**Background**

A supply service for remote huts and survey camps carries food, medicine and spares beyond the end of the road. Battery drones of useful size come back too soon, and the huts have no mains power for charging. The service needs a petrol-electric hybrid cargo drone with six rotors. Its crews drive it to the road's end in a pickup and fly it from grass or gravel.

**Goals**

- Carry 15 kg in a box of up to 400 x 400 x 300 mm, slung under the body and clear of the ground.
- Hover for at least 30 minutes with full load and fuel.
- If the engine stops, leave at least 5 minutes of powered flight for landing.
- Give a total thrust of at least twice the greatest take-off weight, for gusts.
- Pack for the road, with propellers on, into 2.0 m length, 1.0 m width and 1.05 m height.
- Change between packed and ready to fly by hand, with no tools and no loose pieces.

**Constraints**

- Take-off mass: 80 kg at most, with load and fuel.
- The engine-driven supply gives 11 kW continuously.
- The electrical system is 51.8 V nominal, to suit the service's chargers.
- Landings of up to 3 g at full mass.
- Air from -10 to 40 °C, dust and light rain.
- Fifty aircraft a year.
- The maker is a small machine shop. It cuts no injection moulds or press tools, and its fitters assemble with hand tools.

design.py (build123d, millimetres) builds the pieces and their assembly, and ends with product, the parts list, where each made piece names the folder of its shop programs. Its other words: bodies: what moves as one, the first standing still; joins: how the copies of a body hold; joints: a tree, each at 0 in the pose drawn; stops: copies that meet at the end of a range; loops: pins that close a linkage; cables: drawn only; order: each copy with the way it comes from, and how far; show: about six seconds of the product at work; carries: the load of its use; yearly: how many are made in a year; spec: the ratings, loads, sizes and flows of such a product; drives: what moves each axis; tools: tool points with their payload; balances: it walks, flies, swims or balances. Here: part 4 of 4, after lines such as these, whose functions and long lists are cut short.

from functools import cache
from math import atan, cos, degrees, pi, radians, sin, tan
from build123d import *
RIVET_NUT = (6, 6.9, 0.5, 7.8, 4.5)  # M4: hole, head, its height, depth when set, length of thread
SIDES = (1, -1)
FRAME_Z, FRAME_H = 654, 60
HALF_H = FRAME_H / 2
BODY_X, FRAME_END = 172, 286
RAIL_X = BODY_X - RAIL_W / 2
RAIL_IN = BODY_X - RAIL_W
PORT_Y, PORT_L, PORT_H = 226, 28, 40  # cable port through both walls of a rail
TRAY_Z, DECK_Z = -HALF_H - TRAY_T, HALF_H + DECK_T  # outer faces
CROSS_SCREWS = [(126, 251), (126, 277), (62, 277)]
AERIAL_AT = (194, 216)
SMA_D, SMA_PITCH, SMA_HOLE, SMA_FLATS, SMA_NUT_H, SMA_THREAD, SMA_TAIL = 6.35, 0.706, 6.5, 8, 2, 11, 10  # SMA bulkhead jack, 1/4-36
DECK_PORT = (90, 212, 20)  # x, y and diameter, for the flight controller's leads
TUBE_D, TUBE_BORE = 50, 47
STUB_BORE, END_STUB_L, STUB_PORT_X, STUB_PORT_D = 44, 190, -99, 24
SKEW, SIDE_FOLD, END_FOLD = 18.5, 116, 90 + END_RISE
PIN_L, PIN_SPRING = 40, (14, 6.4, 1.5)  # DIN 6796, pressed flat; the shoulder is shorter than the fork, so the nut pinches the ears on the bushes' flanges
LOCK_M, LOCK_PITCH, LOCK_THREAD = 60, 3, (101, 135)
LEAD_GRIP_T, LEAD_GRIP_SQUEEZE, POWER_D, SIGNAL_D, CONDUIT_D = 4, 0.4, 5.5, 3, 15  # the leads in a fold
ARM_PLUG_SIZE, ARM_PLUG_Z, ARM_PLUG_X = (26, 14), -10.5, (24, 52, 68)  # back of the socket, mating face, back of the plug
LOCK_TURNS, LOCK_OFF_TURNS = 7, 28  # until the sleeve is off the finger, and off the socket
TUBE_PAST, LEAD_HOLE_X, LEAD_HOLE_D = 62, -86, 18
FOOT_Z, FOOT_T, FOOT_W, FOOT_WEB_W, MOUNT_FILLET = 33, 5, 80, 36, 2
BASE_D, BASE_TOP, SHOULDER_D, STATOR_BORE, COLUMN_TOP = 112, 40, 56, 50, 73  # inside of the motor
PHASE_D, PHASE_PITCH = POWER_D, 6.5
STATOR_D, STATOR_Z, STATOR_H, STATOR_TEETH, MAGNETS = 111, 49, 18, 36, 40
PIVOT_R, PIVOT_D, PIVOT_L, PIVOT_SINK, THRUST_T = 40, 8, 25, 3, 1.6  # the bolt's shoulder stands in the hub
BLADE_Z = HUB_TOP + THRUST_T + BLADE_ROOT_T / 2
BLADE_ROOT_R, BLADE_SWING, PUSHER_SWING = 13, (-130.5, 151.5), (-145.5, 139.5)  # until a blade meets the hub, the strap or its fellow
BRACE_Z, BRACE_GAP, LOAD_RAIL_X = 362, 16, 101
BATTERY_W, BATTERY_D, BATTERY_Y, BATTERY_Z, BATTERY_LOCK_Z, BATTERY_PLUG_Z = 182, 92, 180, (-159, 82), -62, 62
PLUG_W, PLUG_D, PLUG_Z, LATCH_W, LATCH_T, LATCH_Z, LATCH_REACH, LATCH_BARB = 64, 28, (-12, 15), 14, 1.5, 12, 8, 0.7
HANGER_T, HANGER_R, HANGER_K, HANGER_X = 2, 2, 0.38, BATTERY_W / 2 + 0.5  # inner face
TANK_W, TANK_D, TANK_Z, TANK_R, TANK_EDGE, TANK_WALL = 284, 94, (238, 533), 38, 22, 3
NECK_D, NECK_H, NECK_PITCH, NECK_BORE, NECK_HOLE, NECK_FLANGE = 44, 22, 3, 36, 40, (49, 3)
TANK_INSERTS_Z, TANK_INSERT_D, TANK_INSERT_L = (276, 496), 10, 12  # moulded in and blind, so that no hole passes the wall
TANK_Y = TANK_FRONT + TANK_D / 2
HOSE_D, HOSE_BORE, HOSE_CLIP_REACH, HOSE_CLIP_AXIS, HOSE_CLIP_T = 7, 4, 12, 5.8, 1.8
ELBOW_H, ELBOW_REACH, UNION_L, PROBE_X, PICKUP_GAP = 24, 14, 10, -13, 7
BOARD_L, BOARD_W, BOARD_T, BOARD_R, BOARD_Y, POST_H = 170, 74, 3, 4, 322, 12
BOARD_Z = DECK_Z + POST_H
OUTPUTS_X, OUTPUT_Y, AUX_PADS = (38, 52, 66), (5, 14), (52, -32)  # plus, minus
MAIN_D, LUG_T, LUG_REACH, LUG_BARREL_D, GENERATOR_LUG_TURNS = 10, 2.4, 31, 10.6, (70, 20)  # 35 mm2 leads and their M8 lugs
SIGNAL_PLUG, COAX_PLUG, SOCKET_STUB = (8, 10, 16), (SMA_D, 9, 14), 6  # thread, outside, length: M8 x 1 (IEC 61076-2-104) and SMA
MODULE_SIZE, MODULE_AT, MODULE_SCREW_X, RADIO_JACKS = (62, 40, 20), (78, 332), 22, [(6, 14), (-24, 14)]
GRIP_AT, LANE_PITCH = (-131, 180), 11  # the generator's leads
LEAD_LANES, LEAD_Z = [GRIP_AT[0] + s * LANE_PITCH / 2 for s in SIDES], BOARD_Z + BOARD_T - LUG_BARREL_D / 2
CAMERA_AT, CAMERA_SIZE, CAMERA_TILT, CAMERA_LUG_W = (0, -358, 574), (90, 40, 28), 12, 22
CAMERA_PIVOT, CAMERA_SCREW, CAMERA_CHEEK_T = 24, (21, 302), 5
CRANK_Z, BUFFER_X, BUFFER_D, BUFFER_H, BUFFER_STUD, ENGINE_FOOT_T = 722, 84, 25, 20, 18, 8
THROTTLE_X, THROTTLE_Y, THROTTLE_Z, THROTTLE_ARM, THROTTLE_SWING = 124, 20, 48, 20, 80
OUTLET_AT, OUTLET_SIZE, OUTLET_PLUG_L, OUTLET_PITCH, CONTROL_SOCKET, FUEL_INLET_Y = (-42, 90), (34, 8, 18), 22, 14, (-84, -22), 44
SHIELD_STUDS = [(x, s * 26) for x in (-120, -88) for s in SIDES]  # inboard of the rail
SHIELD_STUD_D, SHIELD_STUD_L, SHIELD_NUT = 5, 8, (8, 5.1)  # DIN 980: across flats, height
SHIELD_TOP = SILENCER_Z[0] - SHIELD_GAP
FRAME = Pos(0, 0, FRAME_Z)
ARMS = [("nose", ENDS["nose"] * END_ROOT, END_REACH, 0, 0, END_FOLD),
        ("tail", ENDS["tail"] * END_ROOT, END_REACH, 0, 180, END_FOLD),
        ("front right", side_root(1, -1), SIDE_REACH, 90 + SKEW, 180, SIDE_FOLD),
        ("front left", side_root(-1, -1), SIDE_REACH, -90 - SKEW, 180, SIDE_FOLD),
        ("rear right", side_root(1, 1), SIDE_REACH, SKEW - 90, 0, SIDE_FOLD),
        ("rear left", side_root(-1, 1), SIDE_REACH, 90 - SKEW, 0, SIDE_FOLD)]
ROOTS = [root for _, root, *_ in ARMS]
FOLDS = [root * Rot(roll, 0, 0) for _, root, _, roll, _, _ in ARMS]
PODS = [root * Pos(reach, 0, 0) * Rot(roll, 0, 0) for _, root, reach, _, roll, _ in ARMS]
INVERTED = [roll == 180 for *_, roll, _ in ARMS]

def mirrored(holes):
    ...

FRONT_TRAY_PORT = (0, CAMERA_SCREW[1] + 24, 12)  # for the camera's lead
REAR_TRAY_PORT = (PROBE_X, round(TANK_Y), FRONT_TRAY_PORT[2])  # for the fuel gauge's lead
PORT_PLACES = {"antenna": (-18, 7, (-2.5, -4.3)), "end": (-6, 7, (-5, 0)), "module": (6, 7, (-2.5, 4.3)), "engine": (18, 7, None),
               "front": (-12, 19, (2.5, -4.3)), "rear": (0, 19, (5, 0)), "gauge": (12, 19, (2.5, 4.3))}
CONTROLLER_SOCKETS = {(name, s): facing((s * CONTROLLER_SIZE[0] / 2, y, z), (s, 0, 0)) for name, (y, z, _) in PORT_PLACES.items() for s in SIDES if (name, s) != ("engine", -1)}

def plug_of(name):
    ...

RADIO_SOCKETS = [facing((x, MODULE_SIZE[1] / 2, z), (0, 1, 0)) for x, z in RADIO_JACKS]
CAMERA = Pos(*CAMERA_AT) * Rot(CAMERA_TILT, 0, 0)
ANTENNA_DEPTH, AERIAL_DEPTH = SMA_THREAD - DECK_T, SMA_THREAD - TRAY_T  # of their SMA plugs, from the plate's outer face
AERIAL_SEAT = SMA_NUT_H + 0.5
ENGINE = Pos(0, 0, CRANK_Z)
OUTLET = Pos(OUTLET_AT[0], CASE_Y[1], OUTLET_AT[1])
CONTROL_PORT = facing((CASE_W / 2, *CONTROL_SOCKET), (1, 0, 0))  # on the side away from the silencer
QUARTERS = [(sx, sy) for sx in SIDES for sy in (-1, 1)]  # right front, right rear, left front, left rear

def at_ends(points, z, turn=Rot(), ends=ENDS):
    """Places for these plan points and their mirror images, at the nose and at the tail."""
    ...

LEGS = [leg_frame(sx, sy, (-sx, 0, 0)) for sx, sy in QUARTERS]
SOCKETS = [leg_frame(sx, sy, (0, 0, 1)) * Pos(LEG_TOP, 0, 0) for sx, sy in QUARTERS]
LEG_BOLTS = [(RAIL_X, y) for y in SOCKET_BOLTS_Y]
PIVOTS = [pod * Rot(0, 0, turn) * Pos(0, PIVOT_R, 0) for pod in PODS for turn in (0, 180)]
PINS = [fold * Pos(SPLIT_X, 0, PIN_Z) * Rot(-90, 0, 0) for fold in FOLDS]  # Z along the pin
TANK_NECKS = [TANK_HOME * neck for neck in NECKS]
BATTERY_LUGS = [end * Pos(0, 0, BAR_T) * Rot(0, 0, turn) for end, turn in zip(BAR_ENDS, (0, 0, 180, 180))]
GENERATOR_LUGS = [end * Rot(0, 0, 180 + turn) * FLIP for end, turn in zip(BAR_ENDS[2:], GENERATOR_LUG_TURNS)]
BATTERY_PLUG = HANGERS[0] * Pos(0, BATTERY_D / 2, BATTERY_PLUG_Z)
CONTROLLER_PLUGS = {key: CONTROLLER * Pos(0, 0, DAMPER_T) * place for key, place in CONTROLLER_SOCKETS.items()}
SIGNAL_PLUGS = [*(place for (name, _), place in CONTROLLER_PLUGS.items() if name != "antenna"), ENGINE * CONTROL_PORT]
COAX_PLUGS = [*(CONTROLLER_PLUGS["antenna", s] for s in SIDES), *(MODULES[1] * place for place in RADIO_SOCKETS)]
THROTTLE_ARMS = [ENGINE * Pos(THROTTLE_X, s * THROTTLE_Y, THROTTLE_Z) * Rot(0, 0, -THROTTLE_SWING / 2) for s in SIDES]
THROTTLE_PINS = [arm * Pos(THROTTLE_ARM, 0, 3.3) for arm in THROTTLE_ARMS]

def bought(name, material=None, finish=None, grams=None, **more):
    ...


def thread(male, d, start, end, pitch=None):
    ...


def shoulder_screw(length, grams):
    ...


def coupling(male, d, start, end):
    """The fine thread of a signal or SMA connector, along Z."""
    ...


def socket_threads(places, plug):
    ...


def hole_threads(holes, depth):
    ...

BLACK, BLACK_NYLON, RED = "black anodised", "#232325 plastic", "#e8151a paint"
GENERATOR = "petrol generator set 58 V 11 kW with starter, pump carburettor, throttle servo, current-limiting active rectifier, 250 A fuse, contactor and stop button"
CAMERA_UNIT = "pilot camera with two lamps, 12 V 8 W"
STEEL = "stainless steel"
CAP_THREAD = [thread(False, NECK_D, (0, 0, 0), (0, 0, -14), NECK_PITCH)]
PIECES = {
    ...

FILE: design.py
    "Filler cap": bought("fuel cap 44 x 3 with NBR gasket", "acetal", "#a9a9ab plastic", 22, threads=CAP_THREAD),
    "Flight controller": bought("flight controller with satellite receiver, 5 V 4 W", "aluminium", "#55575b paint", 160,
                                threads=[t for (name, _), place in CONTROLLER_SOCKETS.items() for t in socket_threads([place], plug_of(name))]),
    "Converter": bought("DC converter 18 to 100 V in, 12 V 5 A and two independent 5 V 3 A out", "aluminium", "aluminium", 85, threads=hole_threads(mirrored([(MODULE_SCREW_X, 0, 3)]), 8)),
    "Radio": bought("radio and video link 12 V 8 W", "aluminium", BLACK, 75, threads=hole_threads(mirrored([(MODULE_SCREW_X, 0, 3)]), 8) + socket_threads(RADIO_SOCKETS, COAX_PLUG)),
    "Satellite antenna": bought("helical satellite antenna 26 x 73, SMA plug", "ASA", BLACK_NYLON, 30, threads=[coupling(False, SMA_D, AERIAL_SEAT, ANTENNA_DEPTH)]),
    "Whip aerial": bought("whip aerial 2.4 GHz, 133 long, SMA plug", "ABS", BLACK_NYLON, 12, threads=[coupling(False, SMA_D, AERIAL_SEAT, AERIAL_DEPTH)]),
    "Camera": bought(CAMERA_UNIT, "ABS", BLACK_NYLON, 95, threads=[thread(False, 3, (-CAMERA_LUG_W / 2, CAMERA_PIVOT, 0), (CAMERA_LUG_W / 2, CAMERA_PIVOT, 0))]),
    "Camera window": bought(CAMERA_UNIT, "glass", "#c9ccd0 plastic", 2),
    "Engine case": bought(GENERATOR, "aluminium", "#c8c8ca paint", 4700, threads=socket_threads([CONTROL_PORT], SIGNAL_PLUG)),
    "Generator plug": bought(GENERATOR, "PA6", BLACK_NYLON, 40),
    "Oil pump": bought(GENERATOR, "aluminium", "#38393c paint", 350),
    "Crankshaft": bought(GENERATOR, "steel", "steel", 2100),
    "Generator stator": bought(GENERATOR, "electrical steel and copper", "copper", 1750),
    "Silencer": bought(GENERATOR, "stainless steel", "#b4b4b4 paint", 750,
                       threads=[thread(True, SHIELD_STUD_D, (x, y, SHIELD_TOP), (x, y, SHIELD_TOP - SHIELD_STUD_L)) for x, y in SHIELD_STUDS]),
    "Carburettor": bought(GENERATOR, "aluminium", "#55565a paint", 380),
    "Air cleaner": bought(GENERATOR, "PP", "#1e1e20 plastic", 480),
    "Throttle servo": bought(GENERATOR, "aluminium", "#b01c20 paint", 60),
    "Servo horn": bought(GENERATOR, "aluminium", "#b01c20 paint", 5),
    "Throttle lever": bought(GENERATOR, "steel", "zinc steel", 12),
    "Throttle link": bought(GENERATOR, "steel", "zinc steel", 5),
    "Engine mount": bought("rubber buffer mount 25 x 20 M6, two studs", "rubber NR with steel studs", "black rubber", 30,
                           threads=[thread(True, 6, (0, 0, 0), (0, 0, -BUFFER_STUD)), thread(True, 6, (0, 0, BUFFER_H), (0, 0, BUFFER_H + BUFFER_STUD))]),
    "Shield nut": bought("all-metal lock nut DIN 980 M5, A2", STEEL, STEEL, 1.3, threads=[thread(False, SHIELD_STUD_D, (0, 0, 0), (0, 0, SHIELD_NUT[1]))]),
    "Fold pin": shoulder_screw(PIN_L, 23),
    "Blade bolt": shoulder_screw(PIVOT_L, 17),
    "Fold bush": bought("flanged wrapped bronze bush 8 x 10 x 7.5, run dry", "phosphor bronze", "bronze", 2),
    "Fold washer": bought("conical spring washer DIN 6796 M6, 14 x 6.4 x 1.5, 2 high when free", "spring steel", "blackened steel", 1.4),
    "Blade shim": bought("shim ring 8 x 14 x 1, steel, DIN 988", "steel", "steel", 0.8),
    "Preload spring": bought("bearing preload wave spring 31.4 x 27 x 0.4, 3.5 high when free, 130 N at 2", "spring steel", "steel", 0.7, flexible=True),
    "Thrust washer": bought("plastic washer M8, 8.4 x 16 x 1.6, nylon", "PA6", BLACK_NYLON, 0.3),
    "Disc spring": bought("disc spring DIN 2093 B, 16 x 8.2 x 0.6, 410 N", "stainless spring steel 301", STEEL, 0.7, flexible=True),
    "Stop pin": bought("slotted spring pin ISO 8752 6 x 40, heavy duty, 26.04 kN", "spring steel", "blackened steel", 5.3),
    "Lock ring": bought("ORING 56x2.5", "rubber NBR", "black rubber"),
    "Shaft screw": bought("button head screw M6 x 12 with locking patch, DIN 267-28", "alloy steel 10.9", "blackened steel", 4, threads=[thread(True, 6, (0, 0, 0), (0, 0, -12))]),
    "Cable grip": bought("cable grip for two 10 mm leads, M3 stud", "PA6", BLACK_NYLON, 4, threads=[thread(True, 3, (0, 0, 0), (0, 0, -5))]),
    "Deck grommet": bought("rubber grommet for a 20 mm hole, 20 x 15, 3 mm panel", "rubber EPDM", "black rubber", 2, flexible=True),
    "Tray grommet": bought("rubber grommet for a 12 mm hole, 12 x 8, 2 mm panel", "rubber EPDM", "black rubber", 0.9, flexible=True),
    "Port edging": bought("edge protector strip for 2 mm sheet, 112 long", "rubber EPDM", "black rubber", 1),
    "Hose clip": bought("rubber-lined steel loop clip for a 7 mm hose, with a hole for M5", "zinc steel", "black rubber", 5.5),
    "Bearer washer": bought("large washer ISO 7093 M5, 15 x 1", STEEL, "blackened steel", 1.2),
    "Tank washer": bought("mudguard washer M5, 20 x 1.5", STEEL, STEEL, 3.4),
    "Tank spacer": bought("round spacer 8 x 5.3 x 8", "aluminium", "aluminium", 0.6),
    "Shaft washer": bought("heavy washer DIN 6340 M6, 17 x 3, hardened to 350 HV", "steel C45", "blackened steel", 4.6),
    "Circlip": bought("bore circlip DIN 472 35 x 1.5", "spring steel", "blackened steel", 3.5, flexible=True),
    "Battery screw": bought("knurled thumb screw DIN 653 M5 x 12 with locking patch", STEEL, "blackened steel", 12, threads=[thread(True, 5, (0, 0, 0), (0, 0, -12))]),
    "Tank insert": bought("blind mould-in insert M5, 10 x 12, knurled and waisted", "brass", "brass", 6, threads=[thread(False, 5, (0, 0, 0), (0, 0, 2 - TANK_INSERT_L))]),
    "Clip nut": bought("blind rivet nut M4, reduced head, sheet 0.5-3, steel, as set", "zinc steel", "zinc steel", 1.1,
                       threads=[thread(False, 4, (0, 0, RIVET_NUT[4] - RIVET_NUT[3]), (0, 0, -RIVET_NUT[3]))]),
    "Aerial jack": bought("SMA bulkhead crimp jack", "brass", "brass", 4, threads=[coupling(True, SMA_D, 0, SMA_THREAD)]),
    "Aerial nut": bought("SMA panel nut 1/4-36", "brass", "brass", 0.5, threads=[coupling(False, SMA_D, 0, SMA_NUT_H)]),
    "Board post": bought("male-female hexagon standoff M3 x 12 + 6", "brass", "brass", 2.4, threads=[thread(True, 3, (0, 0, 0), (0, 0, -6)), thread(False, 3, (0, 0, POST_H), (0, 0, POST_H - 7))]),
    **{name: {"bought": size} for size, names in {
        # both bearings with lip seals on both sides (2RS)
        "BEARING 6002": ["Lower bearing outer ring", "Lower bearing inner ring"], "BEARING 6202": ["Upper bearing outer ring", "Upper bearing inner ring"],
        "ISO2338 5x55": ["Tube pin"], "INSERT M3x4": ["Canopy insert"]}.items() for name in names},
    **{name: {"bought": size, "finish": "blackened steel"} for size, names in {
        "ISO7380 M3x6": ["Canopy screw", "Hanger screw"], "ISO7380 M3x8": ["Module screw"], "ISO7380 M3x10": ["Board screw", "Camera bracket screw"], "ISO7380 M3x12": ["Camera screw"],
        "ISO7380 M4x6": ["Twist screw"], "ISO7380 M4x16": ["Clip screw"], "ISO7380 M4x35": ["Brace bolt", "Brace tee bolt"], "ISO7380 M4x40": ["Socket bolt", "Tee bolt"],
        "ISO7380 M5x10": ["Tray screw", "Stub screw"], "ISO7380 M5x12": ["Deck screw", "Hose clip screw"], "ISO7380 M5x16": ["Hub screw"],
        "ISO4762 M4x12": ["Motor screw"], "ISO4762 M5x75": ["Rail bolt"], "ISO4762 M5x80": ["Leg bolt", "Bearer bolt"],
        "TAPPING 2.9x9.5": ["Gland screw"], "TAPPING 2.9x13": ["Band screw"], "ISO7089 M4": ["Clip washer"],
        "ISO10511 M3": ["Camera bracket nut"], "ISO10511 M4": ["Socket nut", "Tee nut", "Brace nut", "Brace tee nut"], "ISO7040 M5": ["Leg nut", "Rail nut", "Bearer nut"],
        "ISO7040 M6": ["Fold nut", "Mount nut", "Engine nut"]}.items() for name in names},
    **{name: {"bought": size, "finish": STEEL} for name, size in (("Root screw", "ISO7380 M5x8"), ("Tank screw", "ISO7380 M5x16"), ("Upright screw", "ISO7380 M4x30"), ("Pinch screw", "ISO4762 M4x16"),
                                                                ("Bar bolt", "ISO4017 M8x25"), ("Bar washer", "ISO7089 M8"), ("Bar nut", "ISO7040 M8"))},
}
X, Y, Z = Vector(1, 0, 0), Vector(0, 1, 0), Vector(0, 0, 1)
ARM_NAMES = [name for name, *_ in ARMS]
TUBES = ["End arm tube-1", "End arm tube-2", *(f"Side arm tube-{n}" for n in range(1, 5))]
BLADES = [[f"{'Pusher blade' if inverted else 'Blade'}-{2 * INVERTED[:k].count(inverted) + n}" for n in (1, 2)] for k, inverted in enumerate(INVERTED)]
ARM_CLIPS = {2: ("Right arm clip-1", 0), 3: ("Left arm clip-1", 2), 4: ("Right arm clip-2", 1), 5: ("Left arm clip-2", 3)}  # where each side arm rests
ENGINE_PARTS = ["Engine case-1", "Generator plug-1", "Oil pump-1", "Crankshaft-1", "Generator stator-1", "Silencer-1", "Carburettor-1", "Air cleaner-1", "Throttle servo-1", "Servo horn-1", "Throttle lever-1", "Throttle link-1"]


def nth(name, k, each=1):
    """The copies of a piece that belong to the k-th arm, leg or end."""
    return [f"{name}-{k * each + n + 1}" for n in range(each)]


def one(name, k):
    return f"{name}-{k + 1}"


def every(name, count):
    return nth(name, 0, count)


def way(place, v):
    return (place * Pos(v)).position - place.position


def point(place, x=0, y=0, z=0):
    return (place * Pos(x, y, z)).position


def hinge(name, on, moves, place, axis=Z, **more):
    return {"name": name, "type": "hinge", "on": on, "moves": moves, "at": place.position, "axis": way(place, axis), **more}


def stowed(name):
    """What is set before an arm folds: lock open, blades turned along the arm, or to a V round the tank."""
    inward = {"nose": 90, "tail": 35}.get(name, -90)
    return {f"{name} lock": 360 * LOCK_TURNS, f"{name} blade 1": inward, f"{name} blade 2": -inward}


bodies = {"frame": ["Side rail-1"], "crank": ["Crankshaft-1"], "servo horn": ["Servo horn-1"], "throttle link": ["Throttle link-1"], "throttle lever": ["Throttle lever-1"]}
joints = [hinge("crankshaft", "frame", "crank", ENGINE, Y),
          hinge("throttle servo", "frame", "servo horn", THROTTLE_ARMS[0], range=[0, THROTTLE_SWING]),
          hinge("throttle link", "servo horn", "throttle link", THROTTLE_PINS[0]),
          hinge("throttle", "frame", "throttle lever", THROTTLE_ARMS[1])]
drives = [{"joint": "crankshaft", "by": ["Engine case-1", "Crankshaft-1"], "rated": 15.5, "peak": 17, "speed": 7500 * 6},
          {"joint": "throttle servo", "by": ["Throttle servo-1", "Servo horn-1"], "rated": 1, "peak": 2, "speed": 400}]
stops = []
# Screws in tapped metal are set with medium threadlocker; nuts have nylon inserts. The M4 bolts across the legs and braces pin bonded joints,
# and are drawn up to 0.5 N m only, which the tubes bear. Each fold's nut is drawn up to about 9 N m, until the hinge drags with 16 N m: an arm
# that is let go stays where it is. The heat shield's nuts run too hot for nylon: they are all metal, and go on with anti-seize paste.
joins = [["Damping pad-1", "Front deck-1", "glue"], ["Flight controller-1", "Damping pad-1", "glue"],  # adhesive on both of the pad's faces
         *([strap, "Load rail-1", "glue"] for strap in every("Load strap", 2)),  # at the buckle's end only, so that the other end can be drawn tight
         ["Battery plug-1", "Battery-1", "snap"], *([bar, "Power board-1", "solder"] for bar in every("Bus bar", 2)),
         ["Tray grommet-1", "Front tray-1", "snap"], ["Tray grommet-2", "Rear tray-1", "snap"], *([grommet, "Front deck-1", "snap"] for grommet in every("Deck grommet", 2)),
         *([edging, one("Side rail", k), "snap"] for k in (0, 1) for edging in nth("Port edging", k, 4)),
         *([nut, one("Side rail", k), "crimp"] for k in (0, 1) for nut in nth("Clip nut", k, 8)),
         *([insert, "Fuel tank-1", "overmould"] for insert in every("Tank insert", 4)), *([neck, "Fuel tank-1", "weld"] for neck in every("Tank neck", 2)),
         *([insert, canopy, "press"] for k, canopy in enumerate(("Front canopy-1", "Rear canopy-1")) for insert in nth("Canopy insert", k, 4))]  # melted in on their knurls

for k, (sx, sy) in enumerate(QUARTERS):
    leg, brace = one("Leg", k // 2), one("Cross brace", k % 2)
    joins += [[one("Socket tube", k), one("Socket plate", k), "weld"],  # TIG fillet all round
              [leg, one("Socket tube", k), "glue"], [leg, one("Leg tee", k), "glue"], [brace, one("Leg tee", k), "glue"],
              [one("Elbow foot", k), leg, "press"], [one("Skid ring", k), leg, "press"],
              [brace, one("Brace tee", k), "glue"], [one("Load rail", k // 2), one("Brace tee", k), "glue"]]

for k, (name, _, _, _, _, fold_angle) in enumerate(ARMS):
    arm, rotor, tube, root, socket = f"{name} arm", f"{name} rotor", TUBES[k], one("Fold root", k), one("Fold socket", k)
    stub = one("End stub", k) if k < 2 else one("Corner block", k - 2)
    bodies[arm] = [tube, *nth("Fold bush", k, 2), *nth("Pinch screw", k, 3), *nth("Motor screw", k, 4), *nth("Band screw", k, 4),
                   *(one(piece, k) for piece in ("Fold socket", "Tube pin", "Motor mount", "Twist screw", "Stator carrier", "Stator", "Preload spring", "Lower bearing outer ring",
                                                 "Upper bearing outer ring", "Circlip", "Speed controller", "Controller band", "End cap", "Position lamp"))]
    bodies[f"{name} sleeve"] = [one("Lock sleeve", k), one("Lock ring", k)]
    bodies[rotor] = [*nth("Hub screw", k, 4), *nth("Blade bolt", k, 2), *nth("Thrust washer", k, 4), *nth("Blade shim", k, 2), *nth("Disc spring", k, 4),
                     *(one(piece, k) for piece in ("Bell", "Magnet ring", "Motor shaft", "Lower bearing inner ring", "Upper bearing inner ring", "Bearing spacer",
                                                   "Shaft washer", "Shaft screw", "Propeller hub", "Hub strap"))]
    # On each side both arms are made ready; then the front one folds before the rear one.
    first = {} if k < 2 else stowed(ARM_NAMES[k + 2]) if k < 4 else {**stowed(ARM_NAMES[k - 2]), f"{ARM_NAMES[k - 2]} fold": SIDE_FOLD}
    joints += [hinge(f"{name} fold", "frame", arm, PINS[k], range=[0, fold_angle], after={**first, **stowed(name)}, holds_by=[one("Lock sleeve", k), root]),
               {**hinge(f"{name} lock", arm, f"{name} sleeve", FOLDS[k], X), "type": "screw", "pitch": LOCK_PITCH, "range": [0, 360 * LOCK_OFF_TURNS], "comes_out": True},
               hinge(rotor, arm, rotor, PODS[k])]
    drives.append({"joint": rotor, "by": [one("Stator", k), one("Magnet ring", k)], "rated": 7, "peak": 14, "speed": 3600 * 6})
    stops += [{"joint": f"{name} fold", "at": 0, "between": [socket, root]}, {"joint": f"{name} lock", "at": 0, "between": [one("Lock sleeve", k), root]},
              {"joint": f"{name} fold", "at": fold_angle, "between": [socket, one("Stop pin", k)] if k < 2 else [tube, ARM_CLIPS[k][0]]}]
    for n, blade in enumerate(BLADES[k]):
        joint, swing = f"{name} blade {n + 1}", PUSHER_SWING if INVERTED[k] else BLADE_SWING
        bodies[joint] = [blade]
        joints.append(hinge(joint, rotor, joint, PIVOTS[2 * k + n] * Pos(0, 0, BLADE_Z), range=list(swing), holds_by=[one("Thrust washer", 4 * k + 2 * n + 1), blade]))
        met = (one("Hub strap", k), one("Propeller hub", k)) if INVERTED[k] else (one("Propeller hub", k), BLADES[k][1 - n])
        stops += [{"joint": joint, "at": angle, "between": [blade, other]} for angle, other in zip(swing, met)]
    if k < 2:
        joins += [[stub, one("Cross member", k), "glue"], [one("Stop pin", k), root, "press"]]  # the pin is up to 6.7 across when free
    else:
        clip, number = ARM_CLIPS[k]
        joins += [[pad, clip, "glue"] for pad in nth("Clip pad", number, 2)]
    joins += [[stub, root, "glue"], [tube, socket, "glue"], [one("Tube pin", k), socket, "glue"],  # epoxy
              [one("Lead grip", k), root, "press"], [one("Arm socket", k), one("Lead grip", k), "snap"], [one("Lock ring", k), one("Lock sleeve", k), "snap"],
              *([bush, socket, "press"] for bush in nth("Fold bush", k, 2)),  # sold oversize for an H7 bore, drawn as fitted
              [one("Motor mount", k), tube, "clamp"], [one("Controller band", k), tube, "clamp"],
              [one("End cap", k), tube, "glue"], [one("Position lamp", k), one("End cap", k), "glue"],  # a sealant that peels off for service
              [one("Stator", k), one("Stator carrier", k), "glue"],  # retaining compound
              [one("Upper bearing outer ring", k), one("Stator carrier", k), "press"],
              [one("Motor shaft", k), one("Bell", k), "press"], [one("Magnet ring", k), one("Bell", k), "press"]]  # the ring goes on warm, with retaining compound


# ---- Order of assembly

def put(copies, come_from=None, travel=40):
    step = {"put": [copies] if isinstance(copies, str) else list(copies)}
    return step if come_from is None else {**step, "from": Vector(come_from), "travel": travel}


def steer(copies, *moves):
    """A step that needs several moves, given from the place outward."""
    return {**put(copies), "path": list(moves)}


def group(name, steps, come_from=None, travel=40):
    """Steps that build a group aside, and the step that fits it."""
    return [{"group": name, "steps": steps}, put(f"@{name}", come_from, travel)]

def leg_steps(k):
    leg, up, bolt, socket_bolt = one("Leg", k // 2), way(LEGS[k], X), way(LEGS[k], Z), way(SOCKETS[k], Z)
    return [*({**put(one(sleeve, k)), "along": leg} for sleeve in ("Skid ring", "Elbow foot")),
            put(one("Leg tee", k), up, 320), put(nth("Tee bolt", k, 2), bolt, 50), put(nth("Tee nut", k, 2), -bolt),
            *group(f"socket {k + 1}", [put(one("Socket plate", k)), put(one("Socket tube", k), -Z)], up, 60),
            put(one("Socket bolt", k), socket_bolt, 50), put(one("Socket nut", k), -socket_bolt)]


def side_steps(n):
    return [put(one("Leg", n)), *leg_steps(2 * n), *leg_steps(2 * n + 1)]


def brace_steps(n):
    fixings = ([put(every("Brace tee bolt", 4), -Y), put(every("Brace tee nut", 4), Y)], [put(every("Tank upright", 2), Y), put(every("Upright screw", 4), -Y)])
    return [put(one("Cross brace", n)), put(one("Brace tee", n), X, 120), put(one("Brace tee", n + 2), -X, 120), *fixings[n]]


def motor_steps(k):
    up = way(PODS[k], Z)
    rotor = [put(one("Bell", k)), put(one("Motor shaft", k), up, 60), put(one("Magnet ring", k), -up)]
    return [put(one("Stator carrier", k)), put(one("Preload spring", k), up, 50),
            put([one("Lower bearing outer ring", k), one("Lower bearing inner ring", k)], up, 50), put(one("Bearing spacer", k), up),
            put([one("Upper bearing outer ring", k), one("Upper bearing inner ring", k)], up), put(one("Circlip", k), up), put(one("Stator", k), up),
            *group(f"{ARM_NAMES[k]} bell", rotor, up, 60), put(one("Shaft washer", k), -up), put(one("Shaft screw", k), -up)]


def arm_steps(k):
    out, side, up, pin = way(PODS[k], X), way(PODS[k], Y), way(PODS[k], Z), way(PINS[k], Z)
    return [put(one("Fold socket", k)), put(one("Fold bush", 2 * k), pin), put(one("Fold bush", 2 * k + 1), -pin), put(TUBES[k], out, 80), put(one("Tube pin", k), pin, 70),
            *group(f"{ARM_NAMES[k]} lock", [put(one("Lock sleeve", k)), put(one("Lock ring", k), out, 20)], out, 700),
            put(one("Controller band", k), out, 250), put(one("Motor mount", k), out, 130),
            put(one("Twist screw", k), -side), put(nth("Pinch screw", k, 3), side), *group(f"{ARM_NAMES[k]} motor", motor_steps(k), up), put(nth("Motor screw", k, 4), -up, 90),
            steer(one("Speed controller", k), -10 * out, 60 * up), put(nth("Band screw", k, 4), up, 60), put(one("End cap", k), out), put(one("Position lamp", k), out)]


def propeller_steps(k):
    """It is built, shimmed and balanced on the bench."""
    up, washers = way(PODS[k], Z), nth("Thrust washer", k, 4)
    bench = [put(one("Propeller hub", k)), put(washers[::2], up), put(BLADES[k], up), put(washers[1::2], up), put(nth("Blade shim", k, 2), up),
             *(put(nth("Disc spring", k, 4)[n::2], up) for n in (0, 1)), put(one("Hub strap", k), up), put(nth("Blade bolt", k, 2), up)]
    return [*group(f"{ARM_NAMES[k]} propeller", bench, up), put(nth("Hub screw", k, 4), up, 50)]


def jack_steps(n, out):
    return [put(nth("Aerial jack", n, 2), -out, 20), put(nth("Aerial nut", n, 2), out, 20)]


def board_steps():
    lugs = every("Cable lug", 6)
    return [put("Power board-1"), put(every("Bus bar", 2), Z), put(lugs[:4], Z), put(every("Bar washer", 4), Z), put(every("Bar bolt", 4), Z),
            put(lugs[4:], -Z), put(every("Bar nut", 4), -Z)]


order = [*group("right legs", side_steps(0)),
         *group("braces", [*group("front brace", brace_steps(0)), put(every("Load rail", 2), Y), put(every("Load strap", 2), Y, 360), *group("rear brace", brace_steps(1), Y)], -X, 50),
         *group("left legs", side_steps(1), -X, 50)]
for k, leg in enumerate(LEGS):
    order += [put(one("Brace bolt", k), way(leg, Z)), put(one("Brace nut", k), -way(leg, Z))]
order += [put(["Front tray-1", "Rear tray-1"], Z), put(every("Tray grommet", 2), Z), *jack_steps(1, -Z), put(every("Side rail", 2), Z)]
for k, s in enumerate(SIDES):
    edgings = nth("Port edging", k, 4)
    order += [put(nth("Clip nut", k, 8), s * X, 20), put(edgings[::2], -s * X, 20), put(edgings[1::2], s * X, 20)]
order += [put(every("Crush sleeve", 16), Z, 70), put(every("Cross member", 2), Z, 80), put(every("Corner block", 4), Z, 80)]
order += [put(one("End stub", k), way(ROOTS[k], X), 180) for k in (0, 1)]
order += [put("Stub screw-1", way(ROOTS[0], Z)), put("Stub screw-2", way(ROOTS[1], Z)), put(every("Tray screw", 31), -Z, 20),
          put("Hose clip-1", -Z, 20), put("Hose clip screw-1", -Z, 20),
          *group("front deck", [put("Front deck-1"), *jack_steps(0, Z)], Z), put(every("Rear deck", 2), Z),
          put(every("Deck screw", 32), Z), put(every("Deck grommet", 2), Z),
          put(every("Leg bolt", 8) + every("Rail bolt", 4), Z, 100), put(every("Rail nut", 4), -Z, 20),
          *(steer(one("Leg nut", n), -12 * Z, X * place.position.X) for n, place in enumerate(at_ends(LEG_BOLTS, 0))),
          put(every("Engine bearer", 2), -Z), put(every("Bearer washer", 4), Z), put(every("Bearer bolt", 4), Z, 100), put(every("Bearer nut", 4), -Z),
          *group("tank", [put(every("Tank insert", 4)), put("Fuel tank-1", Y),  # moulded over them
                          *(put(piece, way(neck, Z), travel) for neck, cap, n in zip(TANK_NECKS, ("Tank cap-1", "Filler cap-1"), (0, 1))
                            for piece, travel in ((one("Tank neck", n), 20), (cap, (330, 30)[n]))),
                          put(every("Tank spacer", 4), -Y), put(every("Tank pad", 8)[::2], -Y)], Y, 150),
          put(every("Tank pad", 8)[1::2], -Y, 20), put(every("Tank washer", 4), -Y, 20), put(every("Tank screw", 4), -Y, 20)]
for k, fold in enumerate(FOLDS):
    out, pin = way(fold, X), way(PINS[k], Z)
    if k < 2:
        order += [put(one("Stub gland", k), out, 110), put(nth("Gland screw", k, 2), -Z)]
    order += [*group(f"{ARM_NAMES[k]} socket", [put(one("Lead grip", k)), put([one("Arm socket", k), one("Arm plug", k)], out)], out),
              put(one("Fold root", k), out, 80), put(one("Root screw", 2 * k), pin, 20), put(one("Root screw", 2 * k + 1), -pin, 20)]
    if k < 2:
        order.append(put(one("Stop pin", k), pin, 50))
    order += [*group(f"{ARM_NAMES[k]} arm", arm_steps(k), out, 60), put(one("Fold pin", k), pin, 60), put(one("Fold washer", k), -pin, 20), put(one("Fold nut", k), -pin, 20)]
order += [put("Damping pad-1", Z), put("Flight controller-1", Z), put(["Converter-1", "Radio-1"], Z, 80), put(every("Module screw", 4), -Z),
          put(every("Satellite antenna", 2), Z), steer("Whip aerial-1", -12 * Z, -80 * X), steer("Whip aerial-2", -12 * Z, 80 * X),
          put("Camera bracket-1", -Z), put(every("Camera bracket screw", 2), -Z), *(steer(nut, 6 * Z, s * 200 * X) for nut, s in zip(every("Camera bracket nut", 2), (-1, 1))),
          put(["Camera-1", *every("Camera window", 3)], -Y),
          put("Camera screw-1", X), put("Camera screw-2", -X), put(every("Board post", 4), Z),
          *group("board", board_steps(), Z), put("Board cover-1", Z), put(every("Board screw", 4), Z),
          put(every("Engine mount", 4), Z), put(every("Mount nut", 4), -Z),
          *group("generator set", [put(ENGINE_PARTS), put("Heat shield-1", -Z), put(every("Shield nut", 4), -Z, 20)], Z, 200), put(every("Engine nut", 4), Z, 20)]
order += [put(one(name, n), way(place, Z), 7) for name, places in (("Signal plug", SIGNAL_PLUGS), ("Coax plug", COAX_PLUGS)) for n, place in enumerate(places)]
for n, (clip, s) in enumerate(zip(every("Right arm clip", 2) + every("Left arm clip", 2), (1, 1, -1, -1))):
    pads = [put(pad, Y, 20) for pad in nth("Clip pad", n, 2)]
    order += [*group(f"clip {n + 1}", [put(clip), *pads], s * X, 20), put(nth("Clip washer", n, 4), s * X, 20), put(nth("Clip screw", n, 4), s * X, 20)]
order += [put(every("Battery hanger", 2), Z, 220), put(every("Hanger screw", 4), Z), put("Cable grip-1", Z), put("Battery-1", Z, 260),
          put("Battery screw-1", X, 20), put("Battery screw-2", -X, 20), put("Battery plug-1", Y, 14), put(every("Front gasket", 2) + every("Rear gasket", 2), Z, 80)]
for k, canopy in enumerate(("Front canopy-1", "Rear canopy-1")):
    order += [*group(f"canopy {k + 1}", [put(canopy), put(nth("Canopy insert", k, 4), -Z)], Z, 130), put(nth("Canopy screw", k, 4), -Z)]
for k in range(len(ARMS)):
    order += propeller_steps(k)


# ---- Electrics
# Main bus, 51.8 V (58.8 V full): two copper bars on the power board, under its cover. It carries 135 A in hover at 62 kg, 160 A with payload and
#   a full tank, 190 A at 77 kg, and 660 A for the seconds that all six rotors give their peak.
# Battery: 30 Ah, 750 A, through its switch, its slow 400 A fuse (660 A for a minute) and its 500 A plug, the main disconnect. Two 35 mm2 leads a pole
#   run in loops to the bars' ends, so the plug draws out freely. A lead from the plug gives the flight controller charge, current and temperature.
# Generator: 11 kW, 210 A, through its 250 A fuse, its contactor and its plug, on 35 mm2 leads. Its rectifier holds the pack's charging current to
#   30 A by the pack's gauge, and cuts off within 1 ms at 62 V; meanwhile the board's four clamps keep the bus under the 100 V that all parts bear.
# Rotors: each speed controller (150 A) takes a red and a black 8 mm2 lead from the board, behind a 125 A fuse of its own, and a throttle and
#   telemetry lead from the flight controller. The three end in a keyed socket in the fold's root; from its plug they go on in a corrugated conduit,
#   which slides in the arm and pushes their slack back. Three 8 mm2 phase leads feed the stator, and a 5 V lead the position lamp.
#   The motors are sensorless and have no brakes; 7 N m takes 70 A in the windings, and the peak of 14 N m 140 A, or 110 A from the bus.
# 12 V 5 A and twice 5 V 3 A: from the converter, on the board's fused output, to flight controller, radio and camera.
# Engine: one lead from the flight controller carries start, throttle, speed, the charging limit and the ignition cut. The tank's level probe has a lead too.
# Stop: the transmitter's kill switch, or the stop button on the generator's panel, disarms all six speed controllers, cuts the ignition and opens
#   the contactor. The contactor also opens when the battery's plug is out, so that the bus is then dead.
# The frame's leads are laid before the decks go on, and an arm's before its end cap. The small plugs at converter, radio and camera are left off

RED_LEAD, BLACK_LEAD, SIGNAL_LEAD = "#c0281e rubber", "black rubber", "#505055 rubber"
SLACK_X, SLACK_R, SLACK_PITCH, SLACK_TURNS = 260, 15, 64, 2  # each lead's coil in the arm, which pays out as the arm folds
LANE = RAIL_X - 8.5  # in a rail, between its inner wall and the bolts, away from the clips' screws
CONDUIT_END = 210  # it still reaches past the tube's pin when the arm is folded


def cable(d, finish, corners):
    """A lead through (body, point) corners, bent at each with a radius of three diameters and a little."""
    legs = [(b - a).normalized() for (_, a), (_, b) in zip(corners, corners[1:])]
    through_points = [[*corners[0], legs[0]]]
    for (body, corner), before, after in zip(corners[1:], legs, legs[1:]):
        reach = max(1, 3.1 * d * tan(radians(before.get_angle(after)) / 2))
        through_points += [[body, corner - before * reach, before], [body, corner + after * reach, after]]
    return {"d": d, "finish": finish, "through": [*through_points, [*corners[-1], legs[-1]]]}


def on_frame(*points, side=1):
    return [("frame", Vector(side * x, y, FRAME_Z + z)) for x, y, z in points]


def along_arm(k, y, z, end):
    """From the arm's plug through the fold and under the tube's pin, round its slack and up into the speed controller."""
    fold, pod = FOLDS[k], PODS[k]
    phase = 270 + 60 * y / abs(y) if y else 90
    coil = [point(fold * Rot(phase + 60 * n, 0, 0), SLACK_X + SLACK_PITCH * n / 6, SLACK_R * 1.15) for n in range(6 * SLACK_TURNS + 1)]
    inside = [point(fold, 130, y, z), point(fold, CONDUIT_END + 8, y, z), *coil, point(pod, -150, end[1], -6), point(pod, *end, -6), point(pod, *end, TUBE_D / 2)]
    return [("frame", point(fold, ARM_PLUG_X[2], y, z)), *((f"{ARM_NAMES[k]} arm", p) for p in inside)]


def arm_leads(k):
    conduit = [("frame", point(FOLDS[k], ARM_PLUG_X[2], 0, ARM_PLUG_Z)), (f"{ARM_NAMES[k]} arm", point(FOLDS[k], CONDUIT_END, 0, ARM_PLUG_Z))]
    return [*(cable(POWER_D, finish, along_arm(k, s * 3, ARM_PLUG_Z - 1.5, (LEAD_HOLE_X - 2, s * 3))) for s, finish in zip(SIDES, (RED_LEAD, BLACK_LEAD))),
            cable(SIGNAL_D, SIGNAL_LEAD, along_arm(k, 0, ARM_PLUG_Z + 3, (LEAD_HOLE_X + 5, 0))),
            cable(CONDUIT_D, BLACK_LEAD, conduit)]


def into_socket(k, y, z):
    return [("frame", point(FOLDS[k], x, y, ARM_PLUG_Z + z)) for x in (ARM_PLUG_X[0] - 16, ARM_PLUG_X[0])]


def into_side_stub(k, z):
    return [("frame", point(ROOTS[k], -30, 0, z))]


def into_tail_stub(start, x, y, z):
    """Through the port in the stub's side."""
    return [("frame", point(ROOTS[1], *p)) for p in ((STUB_PORT_X + x, -start, z), (STUB_PORT_X + x, y, z), (STUB_PORT_X + 70, y, z))]


def power_lead(k, pole):
    """pole 0 is plus, 1 minus."""
    side, pad_y, drop = (-1, 1, 1, -1, 1, -1)[k], BOARD_Y + OUTPUT_Y[pole], 6.5 * pole
    pad_x, across_arm = OUTPUTS_X[(0, 2, 1)[k // 2]], 6 * SIDES[pole]
    start, low, high = (pad_x, pad_y, BOARD_Z), -2 - drop, 10 - drop
    if k == 0:
        way_there = on_frame(start, (pad_x, pad_y, low - 13), (LANE, pad_y, low - 13), (LANE, -PORT_Y - 2, low - 6), (0, -PORT_Y + 10, low + 4), side=side)
        way_there += [("frame", point(ROOTS[0], -150, 0, low + 4))]
    elif k == 1:
        way_there = on_frame(start) + into_tail_stub(pad_x, 10 * pole - 5, across_arm, -2)
    elif k < 4:
        way_there = on_frame(start, (pad_x, pad_y, low), (LANE, pad_y, low), (LANE, -PORT_Y - 1, low + 5), side=side) + into_side_stub(k, low + 5)
    else:
        way_there = on_frame(start, (pad_x, pad_y, high), (pad_x, PORT_Y + 8, high), (HANGER_X + 20, PORT_Y + 8, high), (RAIL_IN, PORT_Y, high), (BODY_X, PORT_Y - 2, high), side=side) + into_side_stub(k, high)
    return cable(POWER_D, (RED_LEAD, BLACK_LEAD)[pole], way_there + into_socket(k, across_arm, 0))


def from_plug(place, plug=SIGNAL_PLUG):
    return [("frame", point(place, z=plug[2]))]


def from_controller(name, side, level):
    """Out of one of the flight controller's plugs, and down through the deck."""
    start, (across, along) = from_plug(CONTROLLER_PLUGS[name, side], plug_of(name)), PORT_PLACES[name][2]
    x, y = DECK_PORT[0] + across, -DECK_PORT[1] + along
    return start + on_frame((x, y, start[0][1].Z - FRAME_Z), (x, y, level), side=side)


def down_the_rail(name, side, level, height):
    """From the flight controller into a rail, and back along it at that height."""
    return from_controller(name, side, level) + on_frame((128, -PORT_Y, level), (LANE, -PORT_Y + 2, level), (LANE, -170, height), side=side)


def signal_lead(k):
    side = (-1, 1, 1, -1, 1, -1)[k]
    if k == 0:
        way_there = from_controller("end", side, 8) + on_frame((0, -214, 8)) + [("frame", point(ROOTS[0], -150, 0, 8))]
    elif k == 1:
        way_there = down_the_rail("end", side, 12, 21) + on_frame((LANE, BOARD_Y + 10, 21)) + into_tail_stub(40, 0, 0, 7)
    elif k < 4:
        way_there = from_controller("front", side, 8) + on_frame((130, -PORT_Y - 4, 8), (BODY_X, -PORT_Y - 4, 8), side=side) + into_side_stub(k, 8)
    else:
        way_there = down_the_rail("rear", side, 9, 15) + on_frame((LANE, PORT_Y, 15), (BODY_X + 8, PORT_Y, 15), side=side) + into_side_stub(k, 14)
    return cable(SIGNAL_D, SIGNAL_LEAD, way_there + into_socket(k, 0, 4))


def battery_lead(n):
    """A loop from the plug's side to one of the four upper lugs; the black one passes over the red."""
    side, pole, lug = SIDES[n // 2], n % 2, point(BATTERY_LUGS[n], LUG_REACH, 0, LUG_BARREL_D / 2)
    y, z, turn = BATTERY_PLUG.position.Y + 12, lug.Z - FRAME_Z, abs(lug.X) + 3.1 * MAIN_D + 1
    loop = on_frame((PLUG_W / 2, y, z + 13 * pole), (turn, y, z + 13 * pole), side=side)
    loop += on_frame((turn, y + 55, z + 13), side=side) if pole else []
    return cable(MAIN_D, (RED_LEAD, BLACK_LEAD)[pole], loop + on_frame((turn, lug.Y, z), side=side) + [("frame", lug)])


def generator_lead(pole):
    """From the plug on the controller's housing down past the battery, through the grip, to a lower lug."""
    lane, lug, turn = LEAD_LANES[pole], point(GENERATOR_LUGS[pole], LUG_REACH, 0, LUG_BARREL_D / 2), tan(radians(GENERATOR_LUG_TURNS[pole]))
    start = point(ENGINE * OUTLET, SIDES[pole] * OUTLET_PITCH / 2, OUTLET_PLUG_L)
    x, z, corner = start.X, start.Z - FRAME_Z, lane - 10 * pole
    way_there = [(x, start.Y, z), (x, 124 - 8 * pole, z), (lane, 124 - 8 * pole, LEAD_Z)]
    way_there += [(lane, GRIP_AT[1] + 22, LEAD_Z), (corner, 250, LEAD_Z)] if pole else []
    return cable(MAIN_D, BLACK_LEAD, on_frame(*way_there, (corner, lug.Y + (corner - lug.X) * turn, LEAD_Z)) + [("frame", lug)])


def pod_lead(k, d, points):
    return cable(d, BLACK_LEAD, [(f"{ARM_NAMES[k]} arm", point(PODS[k], *p)) for p in points])


ENGINE_Z, PLUG_Y, AUX_Y = CRANK_Z - FRAME_Z, BATTERY_PLUG.position.Y + PLUG_D - 5, BOARD_Y + AUX_PADS[1]
MODULE_Z, MODULE_FACE = -HALF_H + 13, -MODULE_AT[1] + MODULE_SIZE[1] / 2
CAP_Z, HOSE_X, HOSE_Z = TANK_Z[1] + NECK_H - FRAME_Z, CROSS_SCREWS[0][0] - HOSE_CLIP_REACH, TRAY_Z - HOSE_CLIP_AXIS
JACK_X, JACK_Y, RADIO_Z = AERIAL_AT[0], -AERIAL_AT[1], RADIO_JACKS[0][1] - HALF_H
ENGINE_PLUGS = [from_plug(place)[0][1] - FRAME.position for place in (CONTROLLER_PLUGS["engine", 1], SIGNAL_PLUGS[-1])]
cables = [
    *(power_lead(k, pole) for k in range(6) for pole in (0, 1)),
    *(signal_lead(k) for k in range(6)),
    *(lead for k in range(6) for lead in arm_leads(k)),
    *(pod_lead(k, PHASE_D, [(-BASE_D / 2 - 1, n * PHASE_PITCH, FOOT_Z + 3), (-49, n * PHASE_PITCH, FOOT_Z + 3), (-42, n * PHASE_PITCH, STATOR_Z - 4)]) for k in range(6) for n in (-1, 0, 1)),
    *(pod_lead(k, 2, [(LEAD_HOLE_X + 4, 5, TUBE_D / 2), (LEAD_HOLE_X + 4, 5, 0), (TUBE_PAST - 20, 0, 0), (TUBE_PAST, 0, 0)]) for k in range(6)),
    *(battery_lead(n) for n in range(4)),
    *(generator_lead(pole) for pole in (0, 1)),
    cable(SIGNAL_D, SIGNAL_LEAD, down_the_rail("gauge", 1, 15, 25) + on_frame((LANE, 304, 25), (138, 304, 43), (138, 272, 43), (138, PLUG_Y, BATTERY_PLUG_Z), (PLUG_W / 2, PLUG_Y, BATTERY_PLUG_Z))),
    cable(SIGNAL_D, SIGNAL_LEAD, down_the_rail("gauge", -1, 15, 25) + on_frame((-LANE, 305, 25), (-70, 312, -18), (*REAR_TRAY_PORT[:2], -18), (*REAR_TRAY_PORT[:2], CAP_Z + 12))),
    cable(4, RED_LEAD, on_frame((AUX_PADS[0], AUX_Y, BOARD_Z), (AUX_PADS[0], AUX_Y + 14, -17), (LANE, AUX_Y + 14, -17),
                                (LANE, -MODULE_AT[1] + 8, MODULE_Z), (MODULE_AT[0] + MODULE_SIZE[0] / 2, -MODULE_AT[1] + 8, MODULE_Z))),
    *(cable(SIGNAL_D, SIGNAL_LEAD, from_controller("module", s, MODULE_Z) + on_frame((92, -236, MODULE_Z), (92, MODULE_FACE, MODULE_Z), side=s)) for s in SIDES),
    cable(SIGNAL_D, RED_LEAD, on_frame(*((x, y, MODULE_Z - 7) for x, y in ((54, MODULE_FACE), (54, -294), (-54, -294), (-54, MODULE_FACE))))),
    cable(SIGNAL_D, BLACK_LEAD, on_frame((MODULE_SIZE[0] / 2 - MODULE_AT[0], -FRONT_TRAY_PORT[1], MODULE_Z), (0, -FRONT_TRAY_PORT[1], MODULE_Z), (0, -FRONT_TRAY_PORT[1], -62))
          + [("frame", point(CAMERA, 0, CAMERA_SIZE[2] / 2, 12))]),
    *(cable(2, BLACK_LEAD, from_controller("antenna", s, 13) + on_frame((130, -PORT_Y - 6, 13), (BODY_X + 4, -PORT_Y - 6, 13), (JACK_X, JACK_Y, 13), (JACK_X, JACK_Y, HALF_H - SMA_TAIL), side=s)) for s in SIDES),
    *(cable(2, BLACK_LEAD, on_frame((JACK_X, JACK_Y, SMA_TAIL - HALF_H), (JACK_X, JACK_Y, -13), (BODY_X + 4, -PORT_Y + 5, -13), (130, -PORT_Y + 5, -13), side=s)
            + on_frame((plug.position.X, -PORT_Y - 4, RADIO_Z)) + from_plug(plug, COAX_PLUG)) for s, plug in zip(SIDES, COAX_PLUGS[2:])),
    cable(4, BLACK_LEAD, on_frame(ENGINE_PLUGS[0], *((100, p.Y, p.Z) for p in ENGINE_PLUGS), ENGINE_PLUGS[1])),
    cable(HOSE_D, "#3a3a3c rubber", on_frame((0, TANK_Y - ELBOW_REACH - UNION_L, CAP_Z + ELBOW_H), (0, TANK_Y - 49, CAP_Z + ELBOW_H), (HOSE_X, 284, HOSE_Z), (HOSE_X, 200, HOSE_Z), (THROTTLE_X, 100, HOSE_Z),
                                             (THROTTLE_X, 100, ENGINE_Z), (THROTTLE_X, FUEL_INLET_Y, ENGINE_Z))),
]

SPIN = {f"{name} rotor": 3600 for name in ARM_NAMES}
product = {
    "name": "Hybrid transport hexacopter",
    "yearly": 50,
    "pieces": PIECES, "bodies": bodies, "joins": joins, "joints": joints, "stops": stops, "drives": drives, "cables": cables, "order": order,
    "loops": [{"between": ["throttle link", "throttle lever"], "at": THROTTLE_PINS[1].position, "axis": Z}],
    "balances": True,  # it flies
    "tools": [{"on": "Load rail-1", "at": [0, 0, BRACE_Z], "payload_kg": 15}],
    "carries": [{"on": every("Load rail", 2), "newtons": 150}],
    "show": [{"move": {"crankshaft": 1440, "throttle servo": 60, **{rotor: 720 for rotor in SPIN}}, "seconds": 1},
             {"move": {"crankshaft": 7200, **SPIN}, "seconds": 2, "steady": True},
             {"move": {"throttle servo": 0, **{joint: angle for name in ARM_NAMES for joint, angle in stowed(name).items()}}, "seconds": 1},
             {"move": {f"{name} fold": angle for name, *_, angle in ARMS[:4]}, "seconds": 1.2},
             {"move": {f"{name} fold": angle for name, *_, angle in ARMS[4:]}, "seconds": 1.2}],
    "spec": {"grams": 49000, "size": [None, 2168, 918], "volts": 51.8, "watts": 11000,
             "loads": [{"on": one("Propeller hub", k), "newtons": 300, "way": Z} for k in (0, 2, 4)]},  # a rotor's peak thrust
}
